**Background**

Small fabrication shops weld short runs of brackets and frames by hand and can't find enough welders. They want a collaborative welding robot arm: six axes, no fence while it is taught, and the hand MIG torch they already use. We expect to build 800 a year.

**Goals**

- Carry 6 kg at the tool flange, besides the torch and its mount, at a reach of 914 mm from the shoulder axis to the centre of the last joint.
- Turn at 120°/s or more at the main axes and 200°/s at the wrist.
- Turn 300° each way at every axis, so that programs seldom unwind.
- Return to a taught point within 0.05 mm.
- Keep the wire tip within 400 mm of the tool flange.
- If power fails at rest, let the wire tip sink no more than 50 mm. One person with hand tools must be able to free a joint without power.
- Stop on contact with a person, within ISO/TS 15066. A torch that strikes the work must give way unharmed and signal a stop.
- Supply other tools at the flange with 24 V, 1.5 A.

**Constraints**

- Torch: air-cooled, 350 A, 0.8 kg, held by an insulating sleeve 35 mm across and 38 mm long. Its hose hangs from above.
- Tool flange: ISO 9409-1-50-4-M6.
- Mounting: upright on a stand top of 260 × 290 mm with four M8 threads at 199 × 229 mm. The arm must also bolt directly to machine tables with four M8 threads and two 6 mm dowels on a 132 mm circle.
- Supply: 48 V DC behind a slow 12 A fuse, and CAN, from a separate control box through M12 connectors.
- Environment: indoor workshop with spatter and grinding dust, IP54.
- Mass: 30 kg at most, complete with torch and everything that goes onto the stand.

# The design

## What the weight asks of each axis

Welding is slow, so holding the weight at full stretch is the governing case. I estimate 1.25 kg for each wrist joint, 0.3 kg for the tool flange, 2.5 kg for the elbow, about 1 kg each for upper arm and forearm, and 1.8 kg for torch and mount.

- **Wrist 1:** the flange lies √(98² + 89²) = 132 mm from its axis. The payload takes 7.8 N·m, torch and mount about 4.5, and the last joint the rest: about 13.7 N·m.
- **Elbow:** 11.9 kg at 398 mm is 46 N·m. With the wrist moment and the forearm's weight it is 62.
- **Shoulder:** 15.4 kg at 418 mm is 63 N·m. With the elbow's moment and the upper arm it is 127.

| Axis | Holding, N·m | Rated / peak, N·m | Speed, °/s |
|---|---|---|---|
| Base | none, upright | 140 / 204 | 150 |
| Shoulder | 127 | 140 / 204 | 150 |
| Elbow | 62 | 64 / 107 | 190 |
| Wrist 1 | 13.7 | 12 / 28 | 260 |
| Wrist 2 | 9 | 12 / 28 | 260 |
| Wrist 3 | 1 | 12 / 28 | 260 |

Wrist 1 exceeds its rating in its worst pose. The elbow's joint there would add 1.25 kg at 398 mm, or 4.9 N·m, and push the elbow to 67 N·m against 64. I keep the small joint, with a time limit in that pose until step 1 below is done.

## Reach and choice of drives

Shoulder, elbow and wrist 1 are parallel. Their spans of 418 and 398 mm and the wrist step of 98 mm make 914. Three joint sizes serve six axes.

| Choice | Alternative | Why it loses |
|---|---|---|
| Motor in each joint | Elbow motor at the shoulder, with a belt | Saves at most 2.5 kg × 418 mm = 10 N·m of 127, and must pass a turning joint |
| Strain wave reducer, 101:1 | Planetary | One arcminute of backlash is 0.27 mm at 914 mm; 0.05 is allowed |
| Cables through the axis | Loop outside | One turn round a 120 mm barrel takes up 377 mm of cable |
| Blocking pin and slipping star | Friction brake | Its coil must overcome over 110 N to release; the pin's spring gives under 1 N |
| Torch beside the wrist axis | Torch in line | The 396 mm from hose end to wire would start beyond the sensor, and the tip would stand over 500 mm out |

## One joint, built round a hollow axis

The flexspline stands still and the circular spline is the output. A crossed roller bearing carries the link, 110, 90 or 70 mm outside by size. Its moment rating must be confirmed with the supplier.

The large motor must give 204 / 101 = 2.0 N·m at peak, before losses, and turn at 25 × 101 = 2,525 rpm. Its shaft has a 20 mm bore. A 19 mm tube, fixed to the output, passes through and carries the cables.

The rear ball bearing locates the rotor both ways against a reducer thrust estimated at 164 N. The front one floats on a wave washer.

An encoder of 17 bits on the output alone would resolve 2π / 131,072 × 914 = 0.044 mm, nearly the whole allowance. So the rotor's encoder places the joint, 101 times finer, and the output's encoder tells which turn the rotor is on.

## Holding when the power goes

A sprung pin rises into a four-armed star on the rotor. A rigid stop would shock the gear, so the star slips between linings: 2 × 0.35 × 250 N × 16 mm = 2.8 N·m, or 283 N·m at the large joint. The elbow slips at about 141 and the wrists at 36, each over twice its load.

The rotor turns at most 90° before an arm meets the pin, which is 0.89° at the joint. At full stretch the shoulder lowers the wire by 20 mm, the elbow by 13 and wrist 1 by 7. With a little from the outer wrists that is about 41 mm, before any slip as the stars catch the falling arm. Gear friction aside, the catch adds load / (slip − load) of each drop: 20 × 127 / 156 + 13 × 62 / 79 + 7 × 13.7 / 22 = 31 mm.

With the cap off, a rod through a 4 mm hole in the board can push the pin back. But the rod then stands between the star's arms itself, so the joint isn't free.

## Seams without flanges

Links join by a spigot in a socket, with a dowel and radial countersunk screws under a flush silicone band. A straight driver reaches them from outside and no flange stands out to trap a finger. The base's peak torque puts 204 / (12 × 0.054) = 315 N on each M4 screw.

An O-ring squeezed by 23% seals each socket. Lip seals close the turning gaps, and foam gaskets the caps.

The upper arm narrows to 82.6 mm outside with a 4.6 mm wall. At 127 N·m its stress there is 127,000 / 20,800 = 6 MPa, and 14 when the star slips at 283. Even as cast, A356 yields at about 80 MPa, so strength doesn't set the wall.

## Holding a hand torch

An adapter carries a bought collision sensor that gives way at 10 N·m. A bar and clamp hold the sleeve 105 mm beside the axis. The torch's bent neck brings the wire back to 24 mm from the axis, 357 mm in front of the flange. The sensor trips at 10 / 0.294 = 34 N sideways at the tip; the torch's own weight loads it with under 2 N·m.

## Pieces and processes at 800 a year

| Pieces | Material | Process |
|---|---|---|
| Housings, upper arm, bend, forearm | A356 | Gravity cast on sand cores, machined, painted |
| Foot | A356 | Gravity cast, turned, milled, painted |
| Motor housings, bearing plates | 6061-T6 | Turned, drilled |
| Output flanges | 7075-T6 | Turned, hard anodised |
| Centre tubes | 6061-T6 | Drawn tube, ends turned |
| Rotor shafts, brake hubs | 42CrMo4 | Turned; shaft journals ground |
| Retainers, stars, tab washers | Spring steel | Laser |
| Tool flange, adapter | 6061-T6 | Turned, milled, anodised |
| Torch bar, clamp, heat blocks | 6061-T6 | Milled |
| Cable brackets | 5052-H32 | Laser, powder coated |
| Pedestal plate | S235 | Laser, drilled, painted |
| Caps | PC-ABS | Injection moulded |
| Cap gaskets, seam rings, cap discs | Foam, NBR, PC | Die cut |
| Seam bands | Silicone | Compression moulded |
| Drive boards, tool board | FR4 | Assembled |

The large housing is 112 mm wide inside, behind openings of 101 and 94.4 mm. A solid core can't be drawn out, so it needs sand.

Reducers, frameless motors, bearings, seals, solenoids, encoder rings, collision sensor and torch are bought.

## Wires that twist

Loose PTFE wires run from board to board through the centre tubes and lie untwisted in mid-range. Flared bushes guard the tube ends. Power and CAN enter the foot by M12 sockets. The torch hose hangs free outside.

The fuse passes 48 × 12 = 576 W without end. All axes at rated torque and full speed would give 1,109 W mechanically, so the controller must limit combined moves.

## Assembly and service

1. Build the rotor with its rear bearing plate, then the motor unit with brake and board.
2. Slide it into the housing from the nose. Add reducer, wave generator and output flange, then shim the output encoder from behind.
3. Join upper arm, shoulder and base on the bench, where a driver reaches all round both seams.
4. Bolt plate and foot together, and build upward to the tool flange, threading leads at each seam.
5. Close the caps; fit adapter, sensor, bar and torch.

Board and plugs are reached under the cap. The disc is renewed each time.

## Check against the brief

| Target | Verdict |
|---|---|
| 6 kg besides the torch | Missed for continuous holding: wrist 1 needs 13.7 N·m against 12 rated, within its 28 peak. With the payload's centre at the flange face, the other axes are within rating, but the shoulder by only 9% and the elbow by 3%, on estimated masses. Those two aren't shown until the parts are weighed; a drive found short must grow |
| Reach 914 mm | Met: 914 |
| 120 and 200°/s | Rated 150, 190 and 260; under load to be tested. Not all axes at once |
| ±300° | Missed in use: drives allow ±360°, but the upper arm meets the stand before the shoulder gets round, the wrist meets the shoulder before the elbow does, and the hose stops wrist 3 |
| 0.05 mm | To be tested |
| Wire within 400 mm | Met: 358 |
| Sink 50 mm | Missed by the sum, to be tested: the gaps between the stars' arms alone allow about 41, and slip at the catch adds 31 |
| Freed without power | Missed: the rod that pushes the pin back blocks the star in its place |
| Contact with a person | To be tested. It is sensed from motor current, so gear friction hides light touches. While the arm is taught, the controller holds the wire tip to 250 mm/s, the reduced speed of ISO 10218-1 |
| Torch gives way | Sideways it yields at 34 N, but only by 5°, or 26 mm at the tip: whether the arm stops within that must be worked out. Missed straight along the flange axis: by torque alone, a push there would need 10 / 0.024 = 417 N, to be tested like the stop signal |
| 24 V, 1.5 A | Fused at 2 A; to be tested |
| Torch, flange and supply interfaces | Met: the clamp takes the 35 mm sleeve; the flange has four M6 on 50 mm, a 63 mm spigot and a 31.5 mm recess; the M12 power socket bears 63 V and 16 A, and CAN has its own |
| Stand and tables | Met: plate 225 × 255, with holes at 199 × 229; without it the foot's four 9 mm holes and two dowel holes fit the 132 mm circle |
| IP54 | To be tested, once the foot has a seal underneath: nothing seals it to plate or table yet (step 8) |
| 30 kg | Met by estimate: 17.5 + 1.8 + 6.7 = 26 |

There are no mechanical end stops. Travel, and so the life of the twisted wires, depends on the controller, yet the output's encoder reads the same after a full turn (step 7).

## Next steps

The model that follows has none of these changes yet. All eight steps hold up its release.

1. Wrist 1: find a motor and reducer for 13.7 N·m or more that fit the small joint. The elbow can bear only 2 N·m more.
2. Stars: a second pin at shoulder and elbow, half an arm's pitch out of step with the first, halves their share and so cuts the sink to 42 mm by the sums above. Test the sink, which hangs on the linings' friction, and that the pins drop in at speed.
3. Pins: add a hand release clear of the star, which draws every pin of a joint at once and resets when let go, as a freed arm falls. Work out the room for it and for the second pins.
4. Collision sensor: choose one that also yields lengthwise, and as far as the arm needs to stop.
5. Contact: measure the forces, at the 250 mm/s of teaching first, and limit speed near people to suit ISO/TS 15066, in teaching too if 250 proves too fast.
6. Ask the buyer: may shoulder, elbow and wrist 3 turn less than 300°?
7. Travel: give each joint an end stop beyond its 300°, or a turn count that outlasts a power cut, so that no start can wring the wires.
8. Foot: add an O-ring in a groove underneath, inside the bolt circle, so that the foot still seats metal on metal.

design.py (build123d, millimetres) builds the pieces and their assembly, and ends with product, the parts list, where each made piece names the folder of its shop programs. Its other words: bodies: what moves as one, the first standing still; joins: how the copies of a body hold; joints: a tree, each at 0 in the pose drawn; stops: copies that meet at the end of a range; couples: gears, screws, belts and cables; cables: drawn only; order: each copy with the way it comes from, and how far; show: about six seconds of the product at work; stands: false if it is held, hung or bolted down; mounted: what a wall, door or bench holds; bends: pressed aside as the other moves; yearly: how many are made in a year; spec: the ratings, loads, sizes and flows of such a product; drives: what moves each axis; tools: tool points with their payload; harnesses: wires and cables with their ends, holds and runs, cut to length; tolerances: datums, sizes and fits that matter, by piece. Part 1 of 3:

FILE: design.py
"""Six-axis collaborative arm (6 kg at 914 mm) with a MIG torch, on its pedestal plate."""

import functools
import math
from collections import defaultdict
from types import SimpleNamespace

from build123d import *


# ---------------------------------------------------------------- axes and pose
SHOULDER_HEIGHT, SHOULDER_OFFSET = 96, 138
UPPER_ARM, FOREARM, FOREARM_OFFSET = 418, 398, 114
WRIST_STEP, FLANGE_FACE = 98, 89
POSE = (5, 1, 62, 10, 86, 150)  # from the arm straight up
TRAVEL = 360
WELD_PROGRAM = (  # angles from the pose, seconds, arc on: down to a straight seam, 520 along it, up and home
    ((1, -4, 28, 20, -22, 5), 1.2, False), ((-11, -11, 33, 17, -24, 9), 0.8, True), ((-24, -13.5, 35, 15, -26, 12), 0.8, True),
    ((-36, -13, 34, 13, -27, 15), 0.8, True), ((-45, -9, 31, 14, -27, 15), 0.8, True), ((-39, -7, 6, -4, -14, 45), 0.8, False), ((0,) * 6, 1.2, False))
RATIO = 101  # 200 and 202 teeth; the flexspline stands, the circular spline is the output

# ---------------------------------------------------------------- fasteners
PITCH = {2: 0.4, 2.5: 0.45, 3: 0.5, 4: 0.7, 5: 0.8, 6: 1, 8: 1.25, 12: 1}
CLEARANCE = {2: 2.4, 2.5: 2.9, 3: 3.4, 4: 4.5, 5: 5.5, 6: 6.6, 8: 9}
CAP_HEAD = {2: (3.8, 1.5), 2.5: (4.5, 2), 3: (5.5, 2.5), 4: (7, 3), 5: (8.5, 4), 6: (10, 5), 8: (13, 6)}  # ISO 4762: head, key
SUNK_HEAD = {3: (6.72, 2), 4: (8.96, 2.5)}  # ISO 10642: head, key
FIT, SEAM_FIT = 0.02, 0.05  # a side, off the spigots inside a joint and those of the seams
PRESS = 0.002  # of its diameter, on a pressed tube: 120 MPa in its wall
JOURNAL, DOWEL_PRESS = 0.004, 0.02  # a side over size under a bearing (k5); reamed under size for a dowel
LEAD = 0.5  # lead-in chamfer

# ---------------------------------------------------------------- seams
SEAM, RING_STRETCH = 3, 0.022  # width of the dark ring, and how far it is cut under size
SEAM_PLAY = 0.6  # between the ring and the housing that turns against it
BAND_T, BAND_GRIP = 1, 0.4  # flush band over the seam screws, and how far it is moulded under size
CORD, CORD_AT, CORD_GROOVE, CORD_GLAND, TIP_LEAD = 1, 0.8, 1.3, 0.77, 0.3  # O-ring in a groove behind a spigot's tip, squeezed by 23%
# It seals on a narrower land at the socket's floor: it passes notch and screw holes with 0.27 to spare, and a cone behind them squeezes it
LAND_STEP, LAND_L, LAND_LEAD, TIP_L, TIP_PLAY = 0.5, 2.1, 30, 2.5, 0.1
HEAD_SINK = 0.2
PIN_D, PIN_L, PIN_AT, PIN_PROUD = 3, 6, 2, 2.5  # clocking dowel of a seam
NOTCH_W, NOTCH_DEPTH = 3.1, 4

# ---------------------------------------------------------------- caps
SHOULDER_TILT, RIM_TILT, TOP_TILT = 16, 10, 6  # all rise toward the port
RIM_W = 3
CAP_BEVEL, CAP_WALL, CAP_EDGE, CAP_SKIRT = 32, 2.8, 1.5, 1.3
LIP_H, LIP_T, LIP_DRAFT, LIP_PLAY = 3.5, 1.3, 12, 0.1
GASKET_T, GASKET_GAP = 3, 2  # closed-cell foam
DISC_T = 0.5

# ---------------------------------------------------------------- the inside of every joint
SEAL_W, SEAL_AT = 4, 0.1
SPLINE_AT, WEB_T, HUB_L, HUB_WALL = 3, 5, 8, 4
FLEX_WALL, MOTOR_PILOT, MOTOR_PLAY = 0.5, 1.5, 0.15  # the motor is centred in the flexspline's brim, and has play in the housing
CAM_AT, CAM_T, CAM_NOSE = 6.5, 3, 3
FRONT_WALL, PLATE_T, WASHER_T, SEAL_LIP = 8, 5, 1.2, 1
# The rear bearing locates the rotor against the reducer's thrust, 164 N at the most; the front one floats on the wave washer.
ABUTMENT_W, ABUTMENT_T = 2, 1.5  # the plate's shoulder under the rear outer ring
RETAINER_T, RETAINER_RIM, RETAINER_NIP, RETAINER_PLAY = 1.5, 1, 0.2, 0.25  # the ring stands proud by the nip, and the retainer springs so far
LOBE_ANGLES, LOBE_OUT, LOBE_SLOT = (90, 210, 330), 3, 6
PLATE_SCREW, PLATE_SCREW_ANGLES = 2, (20, 90, 150, 210, 270, 330)  # one is out of step, so that the plate fits one way only
KEY_ANGLE, KEY_D, KEY_L, KEY_PROUD, KEY_AT, PIN_PLAY = 180, 2, 5, 1, 3, 0.2  # pins that clock the stator and the motor housing
POST_ANGLES = (60, 180, 300)
BRAKE_ANGLE, BRIDGE_ANGLE = 130, 240
LOW_POST, TOP_POST, POST_STUD = 15, 5, 6
SOLENOID_H, PLUNGER_FOOT, PLUNGER_HEAD, BRAKE_STROKE, RELEASE_HOLE = 8, -4, 2, 2.5, 4
EAR_W, EAR_T, EAR_OUT = 4.6, 1.5, 1  # the solenoid's ears are set outward, so that it fits only with its leads away from the rotor
BUS_VOLTS, COIL_VOLTS, COIL_OHMS, HOLD_DUTY = 48, 9, 40, 0.15
HUB_FOOT, SPRING_SEAT, SPRING_TOP, SHAFT_TAIL = 0.7, 5.5, 7.5, 11  # from the back of the bearing plate
STAR_T, STAR_W, STAR_ARMS, STAR_PLAY = 1.5, 5, 4, 0.15
TAB_WASHER_T, LINING_T, SLOT_W, SLOT_FLOOR, TAB_PLAY = 0.6, 0.5, 4, 6.5, 0.1
CLIP_T, GROOVE_W, GROOVE_DEPTH, HUB_LIP = 0.5, 0.6, 0.35, 0.7
STAR_AT = SPRING_TOP + TAB_WASHER_T + LINING_T
CLIP_TOP = STAR_AT + STAR_T + LINING_T + TAB_WASHER_T + CLIP_T
HUB_TOP = CLIP_TOP + HUB_LIP
SET_SCREW, SET_SCREW_L, SET_SCREW_AT, FLAT_DEPTH, FLAT_W = 3, 4, 3.1, 0.4, 6
MOTOR_RING_T, RING_SKIRT, RING_T, RING_GAP, RING_SLEEVE, NUT_T = 1.2, 0.5, 1.5, 1.4, 2, 2.5  # both rings run 0.5 off their chips
SHIM_T, SHIM_RANGE = 0.8, 0.6  # the shim under the joint's ring is chosen on the built joint, and sets its gap within 0.05
BOARD_T, BRACKET_T, BRACKET_LEG = 1.6, 1.5, 5
TUBE_WALL, TUBE_STEP, TUBE_PITCH, TUBE_THREAD = 1.5, 0.5, 0.75, 4.3
BUSH_WALL, GUARD_L, GUARD_HEAD, GUARD_FLARE, GUARD_GRIP = 0.7, 3, 2, 1.5, 0.04
BLOCK_SHELF, BLOCK_IN, BLOCK_OUT, BLOCK_L, BLOCK_H, SHELF_T = 25.5, 28, 36.5, 27, 12.5, 1.7  # heat block; the brake star passes under its shelf
BLOCK_SCREW, BLOCK_SCREWS, BLOCK_SEAT, BLOCK_COUNTERBORE = 2.5, ((32.5, -6), (32.5, 6)), 7, 5

# The parts behind the motor come in two sizes; the elbow shares the large joints'. Bearings and seals: bore, outside, width.
# Sockets, by radius and angle: J1 power by the tube, J2 power by the port, J3 motor, J4 brake, J5 CAN by the tube, J6 CAN by the port, J7 wrist feed.
BIG_REAR = SimpleNamespace(
    name="Arm", front_bearing=(30, 42, 7), rear_bearing=(25, 37, 7), shaft_seal=(30, 37, SEAL_W), inner_seal=(35, 42, SEAL_W), shaft_bore=20, rotor_bore=30, tube=19,
    cam_screw=2.5, cam_screws=6, cam_circle=12.5, post=3, post_flats=5.5, post_circle=32, mid_post=20, brake_circle=25.5, solenoid=14, solenoid_spigot=10, ears=9.5, brake_pin=5,
    neck=14, star_hub=17.5, star_root=20, star_tip=27, lining=18, nut_flats=22, track=13.5, ring_out=17.5, board=37, bracket=(12, 18),
    sockets={"J1": (30.5, 345), "J2": (29, 106), "J3": (22, BRIDGE_ANGLE), "J4": (30, 152), "J5": (29, 320), "J6": (30, 81), "J7": (22.5, 345)},
    lead_angle=282, lead_hole=7, cap_floor=2, cap_screw=5, preload=40)
SMALL_REAR = SimpleNamespace(
    name="Wrist", front_bearing=(20, 32, 7), rear_bearing=(15, 24, 5), shaft_seal=(20, 26, SEAL_W), inner_seal=(22, 28, SEAL_W), shaft_bore=12, rotor_bore=18, tube=11,
    cam_screw=2, cam_screws=4, cam_circle=8, post=2.5, post_flats=4.5, post_circle=22.5, mid_post=12, brake_circle=18, solenoid=11, solenoid_spigot=8, ears=8, brake_pin=4,
    neck=9, star_hub=11.5, star_root=14, star_tip=19, lining=11.5, nut_flats=13, track=11.25, ring_out=14.5, board=28.5, bracket=(7, 12.5),
    sockets={"J1": (21, 350), "J2": (21, 107), "J3": (22, BRIDGE_ANGLE), "J4": (22, 154), "J5": (22, 321), "J6": (22, 81)},
    lead_angle=BRIDGE_ANGLE, lead_hole=5.5, cap_floor=1.6, cap_screw=5, preload=25)


class Joint(SimpleNamespace):
    """One size of joint. Its origin is where the axis meets the port's; z points to the cap, x to the port. Circles are radii."""

    def __init__(self, **sizes):
        super().__init__(**sizes)
        self.seam_r = self.barrel - 1
        self.land = self.spigot - LAND_STEP
        self.nose_face = -self.nose + SEAM / 2 + SEAM_PLAY
        self.flange_face = -self.nose - SEAM / 2 - self.socket
        self.spline_z = -self.nose + SPLINE_AT
        self.recess_z = self.spline_z - SEAL_W
        self.inner_z = self.spline_z + self.spline_w
        self.outer_z = self.inner_z + 1
        self.brim_z = self.outer_z + self.roller_w
        self.motor_z = self.brim_z + self.brim_t
        self.front_bearing_z = self.motor_z + FRONT_WALL - self.rear.front_bearing[2]
        self.washer_z = self.front_bearing_z - WASHER_T
        self.seal_z = self.washer_z - SEAL_LIP
        self.ledge_z = self.motor_z + self.motor_flange
        self.stack_z = self.motor_z + FRONT_WALL + 1 + self.winding
        self.plate_spigot = self.rear.rear_bearing[2] - 3
        self.rear_bearing_z = self.stack_z + self.stack + self.winding + 1
        self.retainer_z = self.rear_bearing_z + self.rear.rear_bearing[2]
        self.motor_end = self.rear_bearing_z + self.plate_spigot
        self.plate_z = self.motor_end + PLATE_T
        self.shaft_z = -self.nose + CAM_AT + CAM_T
        self.shaft_end = self.plate_z + SHAFT_TAIL
        self.board_z = self.plate_z + LOW_POST
        self.ring_z = self.board_z + BOARD_T + RING_GAP
        self.shim_z = self.ring_z - RING_SLEEVE - SHIM_T
        self.tube_z, self.tube_end = self.recess_z - HUB_L, self.ring_z + RING_T + NUT_T + SHIM_RANGE
        self.bracket_z = self.board_z + BOARD_T + self.rear.mid_post
        self.post_top = self.bracket_z + BRACKET_T + TOP_POST
        self.plate_circle = (self.stator + self.motor) / 2
        self.lead_circle = self.stator - 5.5
        self.stator_key = Rot(0, 0, KEY_ANGLE) * Pos(self.motor, 0, self.stack_z + KEY_AT) * Rot(0, 90, 0)
        self.ledge_bore = self.motor + 0.2
        self.mouth = self.rim_r - RIM_W
        self.port_seam = Plane((self.port, 0, 0), x_dir=(0, 1, 0), z_dir=(1, 0, 0)).location
        self.shoulder_plane = Plane(Pos(0, 0, self.shoulder) * Rot(0, -SHOULDER_TILT, 0))
        self.rim_plane = Plane(Pos(self.rim_shift, 0, self.rim) * Rot(0, -RIM_TILT, 0))
        self.top_plane = Plane(Pos(self.rim_plane.offset(self.cap).origin) * Rot(0, -TOP_TILT, 0) * Pos(self.disc * math.tan(math.radians(RIM_TILT - TOP_TILT)) * math.tan(math.radians(CAP_BEVEL)), 0, 0))


LARGE = Joint(
    name="Large", rear=BIG_REAR, barrel=60, wall=4, nose=63, port=75, blend=8, shoulder=52, rim=68.5, rim_r=53.5, rim_shift=2, cap=8.5, disc=46.5,
    spigot=54, socket=11, band=11, seam_screw=(4, 10), seam_screws=12, seam_screw_at=5.2, spigot_wall=6.5,
    gear=25, seat=55, seal=50, spline=42.5, spline_w=10, cup=31.75, cam_w=10, roller=44, roller_w=18, brim_t=3, motor_flange=6, ledge_t=8,
    outer_screw=(4, 35), outer_screws=12, outer_circle=51, output_screw=(4, 20), output_screws=16, output_circle=37.5, spline_ring=66, brim_ring=92,
    motor=47, stator=42.5, air_gap=26, stack=22, winding=5, slots=18, poles=16, rated=140, peak=204, speed=150, amps=10, brake_spring=250)
ELBOW = Joint(
    name="Elbow", rear=BIG_REAR, barrel=50, wall=3.5, nose=55, port=64, blend=8, shoulder=45, rim=60.5, rim_r=47.5, rim_shift=0, cap=12.5, disc=38,
    spigot=45, socket=9, band=9, seam_screw=(3, 8), seam_screws=12, seam_screw_at=4.2, spigot_wall=5.5,
    gear=20, seat=45, seal=40, spline=35, spline_w=7.5, cup=25.4, cam_w=8, roller=36, roller_w=17, brim_t=3, motor_flange=4, ledge_t=7,
    outer_screw=(3, 30), outer_screws=12, outer_circle=42, output_screw=(3, 20), output_screws=16, output_circle=31, spline_ring=54, brim_ring=75,
    motor=39, stator=35, air_gap=21, stack=16, winding=4, slots=18, poles=16, rated=64, peak=107, speed=190, amps=6, brake_spring=125)
WRIST = Joint(
    name="Wrist", rear=SMALL_REAR, barrel=39, wall=3.5, nose=44, port=54, blend=10, shoulder=38, rim=50, rim_r=36.5, rim_shift=1, cap=8.5, disc=29.5,
    spigot=34, socket=9, band=9, seam_screw=(3, 8), seam_screws=8, seam_screw_at=4.2, spigot_wall=5.5,
    gear=14, seat=35, seal=31, spline=25, spline_w=6, cup=17.8, cam_w=7, roller=26, roller_w=14, brim_t=2.5, motor_flange=3.5, ledge_t=6,
    outer_screw=(3, 25), outer_screws=8, outer_circle=32, output_screw=(3, 16), output_screws=8, output_circle=22, spline_ring=37, brim_ring=55,
    motor=29, stator=25, air_gap=16, stack=10, winding=3, slots=12, poles=10, rated=12, peak=28, speed=260, amps=2.5, brake_spring=50)
SIZES = (LARGE, LARGE, ELBOW, WRIST, WRIST, WRIST)
ZERO_MARKS, MARK_ANGLE, MARK_D, MARK_DEPTH = (-44, -34), -128, 4, 0.5  # dimples on the elbow
BEND_MARK = Pos(ELBOW.seam_r, 0, -68) * Rot(0, 90, 0)  # their fellow across the seam, set just clear of the band

# ---------------------------------------------------------------- links: radius at a distance from the joint before
UPPER_ARM_SKIN = ((59.5, 92), (58, 110), (53.5, 130), (48.5, 150), (44.5, 170), (41.3, 210), (42, 250), (45.5, 290), (48.3, 330))
UPPER_ARM_WALL = 4.6
BEND_SEAM = 60
BEND_WALLS = (6, 4, 3.5, 3.5, 4, 6, 9.5)  # at even steps round the quarter turn
FOREARM_SKIN = ((36.3, 100), (33.8, 140), (32.3, 190), (33.2, 240), (35.5, 290), (37.2, 320))
FOREARM_WALL = 4.2
FLOOR_W = 2  # the shoulder at the bottom of a socket

# ---------------------------------------------------------------- foot and plate
PEDESTAL = (225, 255, 15)
PEDESTAL_HOLE, PEDESTAL_EDGE, PEDESTAL_CORNER = 9, 13, 3
FOOT_R, FOOT_T, FOOT_EDGE = 75, 20.5, 3
FOOT_BOLT, FOOT_CIRCLE, FOOT_SEAT, FOOT_SPOT = 8, 66, 12, 13.6
FOOT_DOWEL, FOOT_DOWEL_L, FOOT_DOWEL_OFF = 6, 16, 10
FOOT_DOWELS = [(side * math.sqrt(FOOT_CIRCLE**2 - FOOT_DOWEL_OFF**2), -FOOT_DOWEL_OFF) for side in (1, -1)]
FOOT_SEAM = Pos(0, 0, SHOULDER_HEIGHT - LARGE.nose)
SOCKET_THREAD, SOCKET_L, SOCKET_FLATS, SOCKET_NUT, SOCKET_SPOT = 12, 8, 14, 4, 21  # the spot takes a socket spanner
SOCKET_FLAT, SOCKETS_APART = Rot(0, 0, 90) * Pos(FOOT_R - 3, 0, FOOT_T / 2) * Rot(0, 90, 0), 24
BASE_SOCKET, DATA_SOCKET = (SOCKET_FLAT * Pos(0, side * SOCKETS_APART / 2) for side in (-1, 1))
SOCKET_DRILL = 23.5
FOOT_LEDGE, FOOT_LEDGE_T, LEDGE_CIRCLE, LEDGE_SCREW, TERMINAL_T = 39, 7, 45, 4, 0.8  # for the earth screws and the tie mount
EARTH_ANGLES, MOUNT_ANGLE = (35, 5), 175
MOUNT_L, MOUNT_W, MOUNT_T, MOUNT_H = 20, 9, 1.5, 4.5

# ---------------------------------------------------------------- tool flange, ISO 9409-1-50-4-M6; heights are from the centre of the last joint
ISO_SPIGOT, ISO_RECESS, ISO_STEP, ISO_CIRCLE, ISO_THREAD, ISO_DEPTH, ISO_PIN = 31.5, 15.75, 6, 25, 6, 9, 6
ISO_DRILL, ISO_CLOCK = 10.6, 20  # depth of the tap drill; the first thread, from the torch bar
TOOL_BOARD_Z, TOOL_BOARD_R, TOOL_BOARD_CIRCLE, TOOL_BOARD_SCREW = -62, 29, 26, 2.5
TOOL_WELL, TOOL_STEP, TOOL_SUMP, TOOL_FLOOR = 23, -76.5, 20, -80  # the step keeps the tool's holes blind
TOOL_TIES, TIE_HOLE, TIE_SPAN = (8, -8), 3, 7  # where the leads are tied to the board
TOOL_SOCKET_ANGLE, TOOL_SOCKET_Z = -99, -70
TOOL_SOCKET = Rot(0, 0, TOOL_SOCKET_ANGLE) * Pos(WRIST.seam_r - 5, 0, TOOL_SOCKET_Z) * Rot(0, 90, 0)
TOOL_VENT, VENT_THREAD = Rot(0, 0, TOOL_SOCKET_ANGLE + 180) * Pos(WRIST.seam_r, 0, TOOL_SOCKET_Z) * Rot(0, 90, 0), 3
TOOL_BOARD = Rot(0, 0, TOOL_SOCKET_ANGLE + 90) * Pos(0, 0, TOOL_BOARD_Z)
RELIEF, RELIEF_D, RELIEF_DEPTH = TOOL_BOARD * Pos(22.5, 0), 14, 3.5  # under the pins of the power socket
SKIM_CIRCLE, SKIM_W, SKIM_DEPTH, SKIM_START = 24.5, 10, 0.5, 18  # the shoulder clears the board's copper and leaves a land at each screw
SKIM_SWEEP = 360 / len(POST_ANGLES) - 2 * SKIM_START

# ---------------------------------------------------------------- torch mount and torch
ADAPTER_END, ADAPTER_BORE, ADAPTER_SEAT, ADAPTER_PILOT, FLUTE_D = -106, 13, -94, 4, 12
SENSOR_R, SENSOR_LIP, SENSOR_LIP_T, SENSOR_END, STEM_R = 24.5, 28.5, 4, -160, 12
BOOT_SKIN = ((25, -163), (23.5, -175), (18.5, -181), (19.5, -187), (18.5, -193), (14.5, -199), (13.5, -202))
BOOT_WALL, BOOT_SEAT, BOOT_SEAT_R = 2, 4, 18
SENSOR_PILOT, SENSOR_BALL, SENSOR_PIVOT, SENSOR_TILT = 2, 17, -152, 5
SENSOR_SCREW, SENSOR_THREAD, SENSOR_CIRCLE, STEM_CIRCLE, SENSOR_PIN, SENSOR_PIN_L = 4, 13, 20, 8, 4, 12
M4_COUNTERBORE, M4_SEAT = 7.5, 8
BAR_TOP, BAR_H, BAR_W, BAR_TAIL = -207, 28, 29, 14
TORCH_X, SLEEVE_R = 105, 17.5
CLAMP_W, CLAMP_FLARE, CLAMP_ROOT, SADDLE_END, CLAMP_START, CLAMP_END = 52, 68, 82, 99, 100, 140
PINCH_SCREW, PINCH_Y, PINCH_Z, PINCH_SEAT, LOCK_SCREW = 4, 21, 8.5, 123, 6
HANDLE_SKIN = ((15, -50), (18, -85), (17.5, -100), (20, -122), (21.5, -145), (22.5, -173), (22, -190), (23.5, -204))
HANDLE_RIBS, RIB_R = ((16.5, -52.5), (24.5, -194), (25, -203)), 2  # the rim at the hose, and two ribs above the clamp
HANDLE_CORE, SLEEVE_END = 14, -245
GAS_WAY, GAS_HOLES_AT = 2.5, 88  # radius, and the diffuser's holes from the corner of the neck
NUT_SKIN = ((15.5, SLEEVE_END), (18, -255), (18, -265), (13, -275))
NECK_R, NECK_CORNER, NECK_BEND, NECK_ANGLE, NECK_RUN = 10.5, -321, 70, 33, 44
NOZZLE_AT, NOZZLE_TIP, NOZZLE_R, WIRE_TIP = 56, 139, 13.5, 149
NOZZLE_COLLAR, DIMPLE_D, DIMPLE_AT, DIMPLE_ANGLE = 72, 4, 62, 140
TRIGGER_ANGLE, TRIGGER_W = 35, 12
TRIGGER_OUTLINE = ((17, -139), (31, -141), (50, -163), (48, -167), (29, -152), (28, -173), (17, -173))
COIL_R, COIL_WIRE, COIL_PITCH = 4, 1.5, 6.5
COIL_Z = SENSOR_END + SENSOR_LIP_T + COIL_R + COIL_WIRE
SENSOR_GLAND, GLAND_DEPTH = Rot(0, 0, 18) * Pos(SENSOR_R, 0, COIL_Z) * Rot(0, 90, 0), 4
SPLICE, SPLICE_D, SPLICE_L, TAIL_D = Pos(TORCH_X, 0, -120) * Rot(0, 0, 20) * Pos(50, 0, 0) * Rot(0, 90, 0), 6, 11, 2
SPLICES = [SPLICE * Pos(0, side * (SPLICE_D + 0.5) / 2) for side in (1, -1)]  # one for each core; the second lies behind the first
CORE_D, CORE_OFF, CORE_FORK, CORE_IN = 0.9, 0.7, 9, 8
HOSE = (((TORCH_X, 0, HANDLE_SKIN[0][1]), (-0.15, 0, 1)), ((80, -15, 20), (-0.5, -0.35, 1)), ((30, -60, 84), (-1, -0.8, 1)))
HOSE_D = 23
NECK_END = Pos(TORCH_X, 0, NECK_CORNER) * Rot(0, 180 + NECK_ANGLE, 0)
BAR_MID = BAR_TOP - BAR_H / 2
PINCH_PLACES = [Pos(PINCH_SEAT, y, BAR_MID + z) * Rot(0, 90, 0) for y in (-PINCH_Y, PINCH_Y) for z in (-PINCH_Z, PINCH_Z)]
LOCK_PLACE = Pos(TORCH_X, CLAMP_W / 2, BAR_MID) * Rot(-90, 0, 0)

FLIP = Rot(180, 0, 0)
UP = (Align.CENTER, Align.CENTER, Align.MIN)
DOWN = (Align.CENTER, Align.CENTER, Align.MAX)


# ================================================================ sketches and patterns
def half_section(*corners, at=Location()):
    """The half section of a round piece from (radius, z) or (radius, z, chamfer); a list among them is a smooth curve."""
    runs = []
    for k, corner in enumerate(corners):
        if isinstance(corner, list):
            runs.append(corner)
        elif len(corner) == 2:
            runs.append([corner])
        else:
            here = Vector(corner[:2])
            for other, end in ((corners[k - 1], -1), (corners[(k + 1) % len(corners)], 0)):
                toward = Vector((other[end] if isinstance(other, list) else other)[:2]) - here
                runs.append([here + toward.normalized() * corner[2]])
    with BuildSketch(Plane(at * Plane.XZ.location)) as sketch:
        with BuildLine():
            for run, following in zip(runs, runs[1:] + runs[:1]):
                if len(run) > 1:
                    Spline(*run)
                Line(run[-1], following[0])
        make_face()
    return sketch.sketch


def ring_section(inner, outer, low, high, at=Location()):
    return half_section((inner, low), (outer, low), (outer, high), (inner, high), at=at)


def disc(plane, radius, stretch=1):
    with BuildSketch(plane) as sketch:
        Circle(radius) if stretch == 1 else Ellipse(radius * stretch, radius)
    return sketch.sketch


def around(radius, angle, z=0):
    return radius * math.cos(math.radians(angle)), radius * math.sin(math.radians(angle)), z


def bolt_circle(radius, count, z=0, start=None):
    """Evenly spaced points; the first lies half a step from x."""
    return [around(radius, (180 / count if start is None else start) + 360 * k / count, z) for k in range(count)]


def posts(radius, z=0):
    return [around(radius, angle, z) for angle in POST_ANGLES]


def plate_screws(s, z=0):
    return [around(s.plate_circle, angle, z) for angle in PLATE_SCREW_ANGLES]


def block_screws(s, z=0):
    return [tuple((Rot(0, 0, BRIDGE_ANGLE) * Pos(*p, z)).position) for p in BLOCK_SCREWS if s.rear is BIG_REAR]


def lobe_screws(rear, z=0):
    return [around(rear.rear_bearing[1] / 2 + LOBE_OUT, angle, z) for angle in LOBE_ANGLES]


def lobes(rear, width, z=0):
    with BuildSketch(Plane.XY.offset(z)) as sketch:
        with PolarLocations((rear.rear_bearing[1] + LOBE_OUT) / 2, len(LOBE_ANGLES), LOBE_ANGLES[0]):
            SlotCenterToCenter(LOBE_OUT, width)
    return sketch.sketch


def ear_screws(rear, z=0):
    return [tuple((Rot(0, 0, BRAKE_ANGLE) * Pos(rear.brake_circle + EAR_OUT, side * rear.ears, z)).position) for side in (1, -1)]


def tan(angle):
    return math.tan(math.radians(angle))


def drill_with_point(at, d, depth):
    revolve(half_section((0, -depth - 0.3 * d), (d / 2, -depth), (d / 2, 1), (0, 1), at=at), at.z_axis, mode=Mode.SUBTRACT)


# A seam's frame lies in the middle of its ring, with z pointing out of the socket and x through the dowel.
def seam_places(s, radius):
    return [Rot(0, 0, (k + 0.5) * 360 / s.seam_screws) * Pos(radius, 0, -SEAM / 2 - s.seam_screw_at) * Rot(0, 90, 0) for k in range(s.seam_screws)]


def pin_place(s):
    return Pos(s.spigot, 0, -SEAM / 2 - PIN_AT) * Rot(0, 90, 0)


def socket_bore(s):
    """From the socket's face down to its floor."""
    land = LAND_L - s.socket
    return [(s.spigot + LEAD, 0), (s.spigot, -LEAD), (s.spigot, land + LAND_STEP / tan(LAND_LEAD)), (s.land, land), (s.land, -s.socket)]


def cut_socket(s, at):
    """The hollow half of a seam: bore, sealing land, rebate for the band, notch for the dowel and countersunk holes"""
    face, floor, size = -SEAM / 2, -SEAM / 2 - s.socket, s.seam_screw[0]
    revolve(half_section((0, floor), *((r, face + z) for r, z in reversed(socket_bore(s))), (0, face), at=at), at.z_axis, mode=Mode.SUBTRACT)
    revolve(ring_section(s.seam_r - BAND_T, s.seam_r + 6, face - s.band, face, at), at.z_axis, mode=Mode.SUBTRACT)
    with Locations(at * Pos(s.spigot + 2, 0, face)):
        Box(8, NOTCH_W, NOTCH_DEPTH, align=DOWN, mode=Mode.SUBTRACT)
    with Locations([at * place for place in seam_places(s, s.seam_r - BAND_T)]):
        CounterSinkHole(CLEARANCE[size] / 2, SUNK_HEAD[size][0] / 2 + HEAD_SINK, 6, 90)


def drill_spigot(s, at):
    """Threads and dowel hole in the solid half of a seam"""
    with Locations([at * place for place in seam_places(s, s.spigot)]):
        Hole(s.seam_screw[0] / 2, s.spigot_wall + 1)
    with Locations(at * pin_place(s)):
        Hole((PIN_D - DOWEL_PRESS) / 2, PIN_L - PIN_PROUD)


def spigot_tip(s, tip, way):
    """The step for the land, the O-ring's groove and the lead-in; way is +1 where the spigot points along z"""
    full, skin, floor = s.spigot - SEAM_FIT, s.land - TIP_PLAY, s.land - CORD_GLAND
    step, near, far = tip - way * TIP_L, tip - way * (CORD_AT + CORD_GROOVE), tip - way * CORD_AT
    return [(full, step - way * (full - skin)), (skin, step), (skin, near), (floor, near), (floor, far), (skin, far), (skin, tip, TIP_LEAD)]


def spigot_corners(s, seam, way):
    """A link's spigot from its shoulder to its bore."""
    tip = seam + way * (SEAM / 2 + s.socket)
    return [(s.spigot - SEAM_FIT, seam - way * SEAM / 2), *spigot_tip(s, tip, way), (s.spigot - s.spigot_wall, tip), (s.spigot - s.spigot_wall, seam)]


# ================================================================ housings and links
def barrel_body(s, inset, front):
    """The barrel with its leaning shoulder, inset under the skin."""
    radius, stretch = s.barrel - inset, 1 / math.cos(math.radians(SHOULDER_TILT))
    half_tilt = (SHOULDER_TILT + RIM_TILT) / 2
    halfway = Plane(Pos(s.rim_shift / 4, 0, (s.shoulder + s.rim) / 2) * Rot(0, -half_tilt, 0))
    with BuildPart() as barrel:
        extrude(disc(Plane.XY.offset(front).rotated((0, 0, 180)), radius), s.rim + s.barrel - front)
        split(bisect_by=s.shoulder_plane, keep=Keep.BOTTOM)
        loft([disc(s.shoulder_plane, radius, stretch), disc(halfway, radius - (s.barrel - s.rim_r) / 4, 1.022), disc(s.rim_plane, s.rim_r - inset)])
    return barrel.part


@functools.cache
def tee_body(name, stock=0):
    """The outside of a housing: barrel and port, blended; stock lengthens nose and port."""
    s = next(size for size in SIZES if size.name == name)
    with BuildPart() as tee:
        add(barrel_body(s, 0, -2 * s.barrel))
        extrude(disc(Plane.YZ, s.seam_r), s.port + s.blend)
        fillet([e for e in tee.edges(Select.NEW) if e.geom_type == GeomType.BSPLINE], s.blend)
        split(bisect_by=Plane.XY.offset(s.nose_face - stock), keep=Keep.TOP)
        split(bisect_by=Plane.YZ.offset(s.port - SEAM / 2 + stock), keep=Keep.BOTTOM)
    return tee.part


def housing_room(s, stock=0, past=1):
    """The inside of a housing"""
    ledge_top, floor, inside = s.ledge_z + s.ledge_t, s.port - SEAM / 2 - s.socket, s.seam_r - s.wall
    with BuildPart() as room:
        revolve(half_section((0, 0), (inside, 0), (inside, floor - 8), (s.spigot - FLOOR_W, floor - 2), (s.spigot - FLOOR_W, s.port + past), (0, s.port + past),
                             at=Rot(0, 90, 0)), Axis.X)
        revolve(half_section((0, -s.nose), (s.barrel, -s.nose), (s.barrel, ledge_top, 2), (0, ledge_top)), mode=Mode.SUBTRACT)
        add(barrel_body(s, s.wall, ledge_top))
        extrude(disc(s.rim_plane, s.rim_r - s.wall), past)
        revolve(half_section((0, -s.nose - past), (s.seat - stock, -s.nose - past), (s.seat - stock, s.ledge_z - stock), (s.ledge_bore - stock, s.ledge_z - stock),
                             (s.ledge_bore - stock, ledge_top + 1), (0, ledge_top + 1)))
    return room.part


def zero_marks(s):
    return [Rot(0, 0, MARK_ANGLE) * Pos(s.barrel, 0, z) * Rot(0, 90, 0) for z in ZERO_MARKS if s is ELBOW]


def make_housing(s):
    with BuildPart() as housing:
        add(tee_body(s.name))
        add(housing_room(s), mode=Mode.SUBTRACT)
        extrude(disc(s.rim_plane.offset(-5), s.mouth), 6, mode=Mode.SUBTRACT)
        revolve(half_section((0, s.nose_face), (s.seat + LEAD, s.nose_face), (0, s.nose_face + s.seat + LEAD)), mode=Mode.SUBTRACT)
        cut_socket(s, s.port_seam)
        with Locations(bolt_circle(s.outer_circle, s.outer_screws, s.ledge_z)):
            Cylinder(s.outer_screw[0] / 2, s.ledge_t, align=UP, mode=Mode.SUBTRACT)
        with Locations(around(s.outer_circle, KEY_ANGLE, s.ledge_z)):
            Cylinder((PIN_D + PIN_PLAY) / 2, PIN_L / 2 + 0.5, align=UP, mode=Mode.SUBTRACT)
        for mark in zero_marks(s):
            drill_with_point(mark, MARK_D, MARK_DEPTH)
    return housing.part


UPPER_ARM_SEAMS = (Pos(0, 0, LARGE.port), Pos(0, 0, UPPER_ARM - ELBOW.port) * Rot(0, 180, 0))
FOREARM_SEAMS = (Pos(0, 0, BEND_SEAM) * FLIP, Pos(0, 0, FOREARM - WRIST.port) * FLIP)
BEND_SEAMS = (Pos(0, 0, -ELBOW.nose), Plane((BEND_SEAM, 0, -FOREARM_OFFSET), x_dir=(0, 1, 0), z_dir=(-1, 0, 0)).location)


def upper_arm_curves():
    skin = [(LARGE.seam_r, LARGE.port + SEAM / 2), *UPPER_ARM_SKIN, (ELBOW.seam_r, UPPER_ARM - ELBOW.port - SEAM / 2)]
    return skin, [(r - UPPER_ARM_WALL, z) for r, z in reversed(UPPER_ARM_SKIN)]


def make_upper_arm():
    skin, inside = upper_arm_curves()
    with BuildPart() as arm:
        revolve(half_section(skin, *spigot_corners(ELBOW, UPPER_ARM - ELBOW.port, 1), inside, *reversed(spigot_corners(LARGE, LARGE.port, -1))))
        drill_spigot(LARGE, UPPER_ARM_SEAMS[0])
        drill_spigot(ELBOW, UPPER_ARM_SEAMS[1])
    return arm.part


def forearm_curves():
    skin = [(WRIST.seam_r, BEND_SEAM + SEAM / 2 + WRIST.band), *FOREARM_SKIN, (WRIST.seam_r, FOREARM - WRIST.port - SEAM / 2)]
    return skin, [(r - FOREARM_WALL, z) for r, z in reversed(FOREARM_SKIN)]


def make_forearm():
    skin, inside = forearm_curves()
    face, bore = BEND_SEAM + SEAM / 2, WRIST.spigot - FLOOR_W
    with BuildPart() as arm:
        revolve(half_section(skin, *spigot_corners(WRIST, FOREARM - WRIST.port, 1), inside, (bore, face + WRIST.socket + 2), (bore, face), (WRIST.seam_r, face)))
        cut_socket(WRIST, FOREARM_SEAMS[0])
        drill_spigot(WRIST, FOREARM_SEAMS[1])
    return arm.part


def bend_sections(walls):
    """Circles round the quarter turn, each spanning from the throat to the back of the bend."""
    x, z = BEND_SEAM - SEAM / 2, -ELBOW.nose - SEAM / 2 - ELBOW.band
    sections = []
    for k, wall in enumerate(walls):
        turn = math.pi / 2 * k / (len(walls) - 1)
        throat, back = (Vector(x - (x - side * ELBOW.seam_r) * math.cos(turn), 0, z - (z + FOREARM_OFFSET - side * WRIST.seam_r) * math.sin(turn)) for side in (1, -1))
        across = throat - back
        sections.append(disc(Plane((throat + back) / 2, x_dir=across, z_dir=across.cross(Vector(0, 1, 0))), across.length / 2 - wall))
    return sections


def bend_room(past=1, walls=BEND_WALLS):
    inside = bend_sections(walls)
    with BuildPart() as room:
        loft(inside)
        extrude(inside[0], ELBOW.band + past)
        extrude(inside[-1], -SEAM - WRIST.socket - past)
    return room.part


def make_elbow_bend():
    outside, tip = bend_sections([0] * len(BEND_WALLS)), -SEAM / 2 - WRIST.socket
    with BuildPart() as bend:
        loft(outside)
        extrude(disc(Plane(outside[0].face()), ELBOW.seam_r - BAND_T), ELBOW.band)
        revolve(half_section((0, SEAM / 2), (WRIST.spigot - SEAM_FIT, SEAM / 2), *spigot_tip(WRIST, tip, -1), (0, tip), at=BEND_SEAMS[1]), BEND_SEAMS[1].z_axis)
        add(bend_room(), mode=Mode.SUBTRACT)
        cut_socket(ELBOW, BEND_SEAMS[0])
        drill_spigot(WRIST, BEND_SEAMS[1])
        drill_with_point(BEND_MARK, MARK_D, MARK_DEPTH)
    return bend.part


def make_foot():
    top, bore = FOOT_SEAM.position.Z - SEAM / 2, LARGE.spigot - FLOOR_W
    with BuildPart() as foot:
        revolve(half_section((FOOT_LEDGE, 0), (FOOT_R, 0), (FOOT_R, FOOT_T), (LARGE.seam_r, FOOT_T), (LARGE.seam_r, top), (bore, top), (bore, FOOT_LEDGE_T), (FOOT_LEDGE, FOOT_LEDGE_T, 1)))
        fillet(foot.edges().filter_by(GeomType.CIRCLE).group_by(SortBy.RADIUS)[-1].sort_by(Axis.Z)[-1], FOOT_EDGE)
        cut_socket(LARGE, FOOT_SEAM)
        with BuildSketch(Plane.XY.offset(FOOT_SEAT)):
            with PolarLocations(FOOT_CIRCLE + 5, 4, 45):
                SlotCenterToCenter(10, FOOT_SPOT)
        extrude(amount=FOOT_T, mode=Mode.SUBTRACT)
        with Locations(bolt_circle(FOOT_CIRCLE, 4)):
            Hole(CLEARANCE[FOOT_BOLT] / 2)
        with Locations(FOOT_DOWELS):
            Hole(FOOT_DOWEL / 2 + 0.05, FOOT_DOWEL_L / 2 + 2)
        with Locations([around(LEDGE_CIRCLE, angle) for angle in (*EARTH_ANGLES, MOUNT_ANGLE)]):
            Hole(LEDGE_SCREW / 2)
        with Locations(SOCKET_FLAT):
            Box(2 * FOOT_T, FOOT_R, FOOT_T, align=UP, mode=Mode.SUBTRACT)
        for socket in (BASE_SOCKET, DATA_SOCKET):
            with Locations(socket):
                Hole(SOCKET_THREAD / 2, SOCKET_L + 3)
            drill_with_point(socket, SOCKET_THREAD - PITCH[SOCKET_THREAD], SOCKET_DRILL)
    return foot.part


PEDESTAL_HOLES = [(x * (PEDESTAL[0] / 2 - PEDESTAL_EDGE), y * (PEDESTAL[1] / 2 - PEDESTAL_EDGE)) for x in (-1, 1) for y in (-1, 1)]


def make_pedestal_plate():
    with BuildPart() as plate:
        with BuildSketch():
            RectangleRounded(*PEDESTAL[:2], PEDESTAL_CORNER)
        extrude(amount=PEDESTAL[2])
        with Locations(PEDESTAL_HOLES):
            Hole(PEDESTAL_HOLE / 2)
        with Locations(bolt_circle(FOOT_CIRCLE, 4)):
            Hole(FOOT_BOLT / 2)
        with Locations(FOOT_DOWELS):
            Hole((FOOT_DOWEL - DOWEL_PRESS) / 2)
    return plate.part


def make_seam_ring(s):
    """Drawn with its bore as cut and its outside as stretched on"""
    with BuildPart() as ring:
        revolve(ring_section(s.spigot * (1 - RING_STRETCH), s.seam_r + 0.3, -SEAM / 2, SEAM / 2))
    return ring.part


def make_seam_band(s):
    """Drawn with its bore as moulded and its outside as stretched on"""
    with BuildPart() as band:
        revolve(ring_section(s.seam_r - BAND_T - BAND_GRIP, s.seam_r, -SEAM / 2 - s.band, -SEAM / 2))
    return band.part


# ================================================================ caps
def cap_bosses(s, mode):
    """They stand on the pillars"""
    boss = CAP_HEAD[s.rear.post][0] / 2 + 1.9
    with Locations(posts(s.rear.post_circle, s.post_top)):
        Cone(boss, boss + 20 * tan(1.5), 20, align=UP, mode=mode)


def cap_body(s):
    """The cap's outside: a bevel on the leaning rim, a face that leans less, and a locating lip."""
    base, high, lip = s.rim_plane.offset(GASKET_GAP).location, s.cap + 6, s.mouth - LIP_PLAY
    skirt = s.rim_r - CAP_SKIRT * tan(LIP_DRAFT)
    with BuildPart() as cap:
        revolve(half_section((0, -LIP_H), (lip - LIP_H * tan(LIP_DRAFT), -LIP_H), (lip, 0), (s.rim_r, 0), (skirt, CAP_SKIRT),
                             (skirt - (high - CAP_SKIRT) * tan(CAP_BEVEL), high), (0, high), at=base), base.z_axis)
        cap_bosses(s, Mode.ADD)
        split(bisect_by=s.top_plane, keep=Keep.BOTTOM)
        fillet(cap.faces().filter_by(s.top_plane).edges(), CAP_EDGE)
    return cap.part


def cap_room(s):
    """The cap's inside, less its bosses"""
    base, high = s.rim_plane.offset(GASKET_GAP).location, s.cap + 6
    tip = s.mouth - LIP_PLAY - LIP_H * tan(LIP_DRAFT) - LIP_T
    bevel = s.rim_r + CAP_SKIRT * (tan(CAP_BEVEL) - tan(LIP_DRAFT)) - CAP_WALL / math.cos(math.radians(CAP_BEVEL))
    opening = s.rim_plane.offset(GASKET_GAP - LIP_H)
    with BuildPart() as room:
        loft([disc(opening, tip), disc(Plane(Pos(0, 0, high) * opening.location), tip - high * tan(1.5))])
        revolve(half_section((0, -high), (bevel, -high), (bevel, 0), (bevel - high * tan(CAP_BEVEL), high), (0, high), at=base), base.z_axis, mode=Mode.INTERSECT)
        split(bisect_by=s.top_plane.offset(-CAP_WALL - DISC_T), keep=Keep.BOTTOM)
        cap_bosses(s, Mode.SUBTRACT)
    return room.part


def cap_wells(s):
    """The recess for the disc, and the screw wells that it hides"""
    well, hole, floor = CAP_HEAD[s.rear.post][0] / 2 + 0.4, CLEARANCE[s.rear.post] / 2 + 0.1, s.rear.cap_floor
    with BuildPart() as wells:
        with Locations(s.top_plane.offset(-DISC_T).location):
            Cone(s.disc + 0.1, s.disc + 0.4, 2, align=UP)
        for place in map(Pos, posts(s.rear.post_circle, s.post_top)):
            revolve(half_section((0, 0), (hole, 0), (hole + 0.05, floor), (well, floor), (well + 20 * tan(1.5), 20), (0, 20), at=place), place.z_axis)
    return wells.part


def make_cap(s):
    with BuildPart() as cap:
        add(cap_body(s))
        add(cap_room(s), mode=Mode.SUBTRACT)
        add(cap_wells(s), mode=Mode.SUBTRACT)
    return cap.part


def make_cap_disc(s):
    """Self-adhesive film: it covers and seals the cap's screw wells, and is peeled off and renewed at a service."""
    with BuildPart() as cover:
        Cylinder(s.disc, DISC_T, align=UP)
    return cover.part


def make_cap_gasket(s):
    with BuildPart() as gasket:
        revolve(ring_section(s.mouth - 0.1, s.rim_r, 0, GASKET_T))
    return gasket.part


# ================================================================ made parts of a joint
def make_motor_housing(s):
    bearing, seal, rim = s.rear.front_bearing[1] / 2, s.rear.shaft_seal[1] / 2, s.seat - MOTOR_PLAY
    face, pilot, nose, lip = s.motor_z, s.motor_z - MOTOR_PILOT, s.seal_z - SEAL_W, seal - 0.6
    with BuildPart() as housing:
        revolve(half_section(
            (seal, nose, LEAD), (seal + 3.5, nose), (seal + 3.5, pilot), (s.roller, pilot, 0.3), (s.roller, face), (rim, face, 0.3), (rim, s.ledge_z, LEAD), (s.motor, s.ledge_z),
            (s.motor, s.motor_end, 0.3), (s.stator, s.motor_end, 0.3), (s.stator, s.stack_z), (s.stator - 1, s.stack_z), (s.stator - 1, face + FRONT_WALL),
            (bearing, face + FRONT_WALL, LEAD), (bearing, s.washer_z), (lip, s.washer_z), (lip, s.seal_z), (seal, s.seal_z)))
        with Locations(bolt_circle(s.outer_circle, s.outer_screws)):
            Hole(CLEARANCE[s.outer_screw[0]] / 2)
        with Locations(plate_screws(s, s.motor_end)):
            Hole(PLATE_SCREW / 2, 6)
        with Locations(around(s.outer_circle, KEY_ANGLE)):
            Hole((PIN_D - DOWEL_PRESS) / 2)
        with Locations(s.stator_key):
            Hole((KEY_D - DOWEL_PRESS) / 2, KEY_L)
    return housing.part


def make_bearing_plate(s):
    bearing, front = s.rear.rear_bearing[1] / 2, s.rear_bearing_z
    boss, recess, floor = front - ABUTMENT_T, bearing + RETAINER_RIM + RETAINER_PLAY, s.retainer_z - RETAINER_NIP
    with BuildPart() as plate:
        revolve(half_section((bearing - ABUTMENT_W, boss), (bearing + ABUTMENT_T, boss), (bearing + ABUTMENT_T, front), (s.stator - FIT, front, LEAD), (s.stator - FIT, s.motor_end),
                             (s.motor, s.motor_end), (s.motor, s.plate_z), (recess, s.plate_z), (recess, floor), (bearing, floor, 0.3), (bearing, front), (bearing - ABUTMENT_W, front)))
        extrude(lobes(s.rear, LOBE_SLOT, floor), PLATE_T, mode=Mode.SUBTRACT)
        with Locations(lobe_screws(s.rear) + ear_screws(s.rear)):
            Hole(PLATE_SCREW / 2)
        with Locations(plate_screws(s)):
            Hole(CLEARANCE[PLATE_SCREW] / 2)
        with Locations(posts(s.rear.post_circle)):
            Hole(s.rear.post / 2)
        with Locations(around(s.rear.brake_circle, BRAKE_ANGLE)):
            Hole(s.rear.solenoid_spigot / 2)
        with Locations(around(s.lead_circle, s.rear.lead_angle)):
            Hole(s.rear.lead_hole / 2)
        if block_screws(s):
            with Locations(block_screws(s)):
                Hole(BLOCK_SCREW / 2)
    return plate.part


def make_bearing_retainer(rear):
    """Clamps the rear bearing's outer ring on the plate's shoulder."""
    bearing = rear.rear_bearing[1] / 2
    with BuildPart() as retainer:
        Cylinder(bearing + RETAINER_RIM, RETAINER_T, align=UP)
        extrude(lobes(rear, LOBE_SLOT - 2 * RETAINER_PLAY), RETAINER_T)
        Hole(bearing - ABUTMENT_W)
        with Locations(lobe_screws(rear)):
            Hole(CLEARANCE[PLATE_SCREW] / 2)
    return retainer.part

def make_rotor_shaft(s):
    front, rear = (size[0] / 2 + JOURNAL for size in (s.rear.front_bearing, s.rear.rear_bearing))
    bore, seat = s.rear.shaft_bore / 2, s.rear.rotor_bore / 2 - FIT
    collar, seat_end = s.motor_z + FRONT_WALL, s.stack_z + s.stack + 1
    with BuildPart() as shaft:
        revolve(half_section((bore, s.shaft_z), (front, s.shaft_z, 0.3), (front, collar), (front + 1.5, collar), (front + 1.5, s.stack_z), (seat, s.stack_z),
                             (seat, seat_end), (rear + 1, seat_end + 1.5), (rear + 1, s.rear_bearing_z), (rear, s.rear_bearing_z), (rear, s.shaft_end, 0.3), (bore, s.shaft_end)))
        revolve(ring_section(s.rear.rear_bearing[0] / 2 - GROOVE_DEPTH, rear, s.retainer_z + CLIP_T - GROOVE_W, s.retainer_z + CLIP_T), mode=Mode.SUBTRACT)
        with Locations(bolt_circle(s.rear.cam_circle, s.rear.cam_screws, s.shaft_z)):
            Hole(s.rear.cam_screw / 2, 4)
        with Locations((FLAT_DEPTH - rear - 1, 0, s.plate_z + SET_SCREW_AT)):
            Box(2, 2 * rear, FLAT_W, mode=Mode.SUBTRACT)
    return shaft.part


def make_output_flange(s):
    hole, pocket, web, land = s.rear.tube / 2 - TUBE_STEP, s.spigot - s.spigot_wall, s.spline_z - WEB_T, s.nose_face + SEAL_AT + SEAL_W + 0.2
    seal, boss = s.rear.inner_seal[1] / 2, s.recess_z - HUB_WALL
    with BuildPart() as flange:
        revolve(half_section((hole, s.tube_z), (hole + HUB_WALL, s.tube_z), (hole + HUB_WALL, boss), (seal + HUB_WALL, boss), (seal + HUB_WALL, web), (pocket, web), (pocket, s.flange_face),
                             *reversed(spigot_tip(s, s.flange_face, -1)), (s.spigot - SEAM_FIT, SEAM / 2 - s.nose), (s.seal, SEAM / 2 - s.nose), (s.seal, land, LEAD),
                             (s.spline, land, LEAD), (s.spline, s.spline_z), (seal, s.spline_z, LEAD), (seal, s.recess_z), (hole, s.recess_z)))
        with Locations(bolt_circle(s.output_circle, s.output_screws)):
            Hole(CLEARANCE[s.output_screw[0]] / 2)
        drill_spigot(s, Pos(0, 0, -s.nose))
    return flange.part


def make_centre_tube(s):
    outside, bore = s.rear.tube / 2, s.rear.tube / 2 - TUBE_WALL
    neck = outside - TUBE_STEP
    tight = neck * (1 + PRESS)
    with BuildPart() as tube:
        revolve(half_section((bore, s.tube_z), (tight, s.tube_z, 0.3), (tight, s.recess_z), (outside, s.recess_z), (outside, s.shim_z), (neck, s.shim_z),
                             (neck, s.tube_end, 0.3), (bore, s.tube_end)))
    return tube.part


def make_brake_hub(rear):
    """z = 0 is the back of the bearing plate. The slot across its neck drives the tab washers."""
    bore, neck, mouth = rear.rear_bearing[0] / 2 + FIT, rear.neck - FIT, rear.shaft_bore / 2 + 0.3
    with BuildPart() as hub:
        revolve(half_section((bore, HUB_FOOT, LEAD), (rear.star_hub, HUB_FOOT, 0.3), (rear.star_hub, SPRING_SEAT), (neck, SPRING_SEAT), (neck, HUB_TOP, 0.2),
                             (mouth, HUB_TOP), (mouth, SHAFT_TAIL), (bore, SHAFT_TAIL)))
        revolve(ring_section(rear.neck - GROOVE_DEPTH, rear.neck, CLIP_TOP - GROOVE_W, CLIP_TOP), mode=Mode.SUBTRACT)
        with Locations((0, 0, SLOT_FLOOR)):
            Box(SLOT_W, 2 * rear.star_hub, HUB_TOP, align=UP, mode=Mode.SUBTRACT)
        with Locations(Pos(-rear.star_hub, 0, SET_SCREW_AT) * Rot(0, -90, 0)):
            Hole(SET_SCREW / 2, 6)
    return hub.part


def make_tab_washer(rear):
    """It turns with the hub, so that nothing slides on the spring or the clip."""
    with BuildPart() as washer:
        with BuildSketch():
            Circle(rear.lining)
            Circle(rear.neck + TAB_PLAY, mode=Mode.SUBTRACT)
            with PolarLocations(rear.rear_bearing[0] / 2 + 0.2, 2, 90):
                Rectangle(2, SLOT_W - 2 * TAB_PLAY, align=(Align.MIN, Align.CENTER))
        extrude(amount=TAB_WASHER_T)
    return washer.part


def make_heat_block():
    """Leads the bridge's 6 W into the bearing plate, and so to the housing."""
    with BuildPart() as block:
        with Locations(((BLOCK_SHELF + BLOCK_OUT) / 2, 0)):
            Box(BLOCK_OUT - BLOCK_SHELF, BLOCK_L, BLOCK_H, align=UP)
        Box(2 * BLOCK_IN, BLOCK_L, BLOCK_H - SHELF_T, align=UP, mode=Mode.SUBTRACT)
        with Locations([(*p, BLOCK_H) for p in BLOCK_SCREWS]):
            CounterBoreHole(CLEARANCE[BLOCK_SCREW] / 2, BLOCK_COUNTERBORE / 2, BLOCK_H - BLOCK_SEAT)
    return block.part


def make_brake_star(rear):
    with BuildPart() as star:
        with BuildSketch() as outline:
            Circle(rear.star_root)
            with PolarLocations(rear.star_tip / 2, STAR_ARMS, 180 / STAR_ARMS):
                Rectangle(rear.star_tip, STAR_W)
            fillet(outline.vertices(), 1)
            Circle(rear.neck + STAR_PLAY, mode=Mode.SUBTRACT)
        extrude(amount=STAR_T)
    return star.part


def make_cable_bracket(rear):
    with BuildPart() as bracket:
        with BuildSketch():
            Circle(rear.bracket[1])
            with PolarLocations(rear.post_circle / 2, len(POST_ANGLES), POST_ANGLES[0]):
                Rectangle(rear.post_circle, BRACKET_LEG)
            with Locations(posts(rear.post_circle)):
                Circle(rear.post + 1)
                Circle(CLEARANCE[rear.post] / 2, mode=Mode.SUBTRACT)
            Circle(rear.bracket[0], mode=Mode.SUBTRACT)
        extrude(amount=BRACKET_T)
    return bracket.part


def make_drive_board(rear):
    with BuildPart() as board:
        Cylinder(rear.board, BOARD_T, align=UP)
        Hole(rear.tube / 2 + 1)
        with Locations(posts(rear.post_circle)):
            Hole(rear.post / 2 + 0.1)
        with Locations(around(rear.brake_circle, BRAKE_ANGLE)):
            Hole(RELEASE_HOLE / 2)
    return board.part


# ================================================================ tool flange and torch mount
ISO_HOLES = bolt_circle(ISO_CIRCLE, 4, -FLANGE_FACE, ISO_CLOCK + 45)
ISO_PIN_AT = around(ISO_CIRCLE, ISO_CLOCK + 180, -FLANGE_FACE)
TIE_HOLES = [(x, side * TIE_SPAN / 2) for x in TOOL_TIES for side in (1, -1)]
SENSOR_HOLES, SENSOR_PIN_AT = bolt_circle(SENSOR_CIRCLE, 4, ADAPTER_END, ISO_CLOCK + 20), around(SENSOR_CIRCLE, ISO_CLOCK + 80, ADAPTER_END)
STEM_HOLES, STEM_PIN_AT = bolt_circle(STEM_CIRCLE, 3, BAR_TOP - SENSOR_PILOT, 0), around(STEM_CIRCLE, 180, BAR_TOP - SENSOR_PILOT)


def make_tool_flange():
    top, face, step, room = -WRIST.nose - SEAM / 2, -FLANGE_FACE, ISO_STEP - FLANGE_FACE, WRIST.spigot - FLOOR_W
    with BuildPart() as flange:
        revolve(half_section((0, step), (ISO_RECESS, step), (ISO_RECESS, face, LEAD), (ISO_SPIGOT, face, LEAD), (ISO_SPIGOT, step), (WRIST.seam_r, step, 1),
                             (WRIST.seam_r, top), (room, top), (room, TOOL_BOARD_Z + 3), (room - 2, TOOL_BOARD_Z + 3), (room - 2, TOOL_BOARD_Z), (TOOL_WELL, TOOL_BOARD_Z),
                             (TOOL_WELL, TOOL_STEP), (TOOL_SUMP, TOOL_STEP), (TOOL_SUMP, TOOL_FLOOR), (0, TOOL_FLOOR)))
        cut_socket(WRIST, Pos(0, 0, -WRIST.nose))
        with Locations(ISO_HOLES):
            Hole(ISO_THREAD / 2, ISO_DEPTH)
            Hole((ISO_THREAD - PITCH[ISO_THREAD]) / 2, ISO_DRILL)
        with Locations(ISO_PIN_AT):
            Hole(ISO_PIN / 2, ISO_STEP + 0.5)
        with Locations([TOOL_BOARD * Pos(p) for p in posts(TOOL_BOARD_CIRCLE)]):
            Hole(TOOL_BOARD_SCREW / 2, 5.5)
        with Locations(RELIEF):
            Cylinder(RELIEF_D / 2, RELIEF_DEPTH, align=DOWN, mode=Mode.SUBTRACT)
        with BuildSketch(Plane(TOOL_BOARD)):
            with BuildLine(mode=Mode.PRIVATE):
                skim = CenterArc((0, 0), SKIM_CIRCLE, SKIM_START, SKIM_SWEEP)
            for angle in POST_ANGLES:
                SlotArc(skim, SKIM_W, rotation=angle)
        extrude(amount=-SKIM_DEPTH, mode=Mode.SUBTRACT)
        with Locations(TOOL_SOCKET):
            Hole(SOCKET_THREAD / 2, WRIST.seam_r - TOOL_WELL)
            Cylinder(SOCKET_SPOT / 2, 6, align=UP, mode=Mode.SUBTRACT)
        with Locations(TOOL_VENT):
            Hole(VENT_THREAD / 2, 6)
            Hole((VENT_THREAD - PITCH[VENT_THREAD]) / 2, WRIST.seam_r - TOOL_WELL + 1)
    return flange.part


def make_tool_board():
    with BuildPart() as board:
        Cylinder(TOOL_BOARD_R, BOARD_T, align=UP)
        with Locations(posts(TOOL_BOARD_CIRCLE)):
            Hole(TOOL_BOARD_SCREW / 2 + 0.1)
        with Locations(TIE_HOLES):
            Hole(TIE_HOLE / 2)
    return board.part


def cut_flutes():
    """They let the flange screws and their key in."""
    with BuildSketch(Plane.XY.offset(ADAPTER_SEAT)) as flutes:
        with PolarLocations(ISO_CIRCLE + 5, 4, ISO_CLOCK + 45):
            SlotCenterToCenter(10, FLUTE_D)
    extrude(flutes.sketch, SENSOR_END - ADAPTER_SEAT, mode=Mode.SUBTRACT)


def make_adapter():
    face, pilot = -FLANGE_FACE, ADAPTER_PILOT - FLANGE_FACE
    with BuildPart() as adapter:
        revolve(half_section((ADAPTER_BORE, pilot), (ISO_RECESS - FIT, pilot, LEAD), (ISO_RECESS - FIT, face), (ISO_SPIGOT, face, LEAD), (ISO_SPIGOT, ADAPTER_END), (ADAPTER_BORE, ADAPTER_END, LEAD)))
        cut_flutes()
        with Locations(ISO_HOLES):
            Hole(CLEARANCE[ISO_THREAD] / 2)
        with Locations(ISO_PIN_AT):
            Hole((ISO_PIN - DOWEL_PRESS) / 2, ISO_STEP + 1)
        with Locations([(x, y, face) for x, y, _ in SENSOR_HOLES]):
            CounterBoreHole(CLEARANCE[SENSOR_SCREW] / 2, M4_COUNTERBORE / 2, M4_SEAT)
        with Locations(SENSOR_PIN_AT):
            Hole((SENSOR_PIN - DOWEL_PRESS) / 2, SENSOR_PIN_L / 2)
    return adapter.part
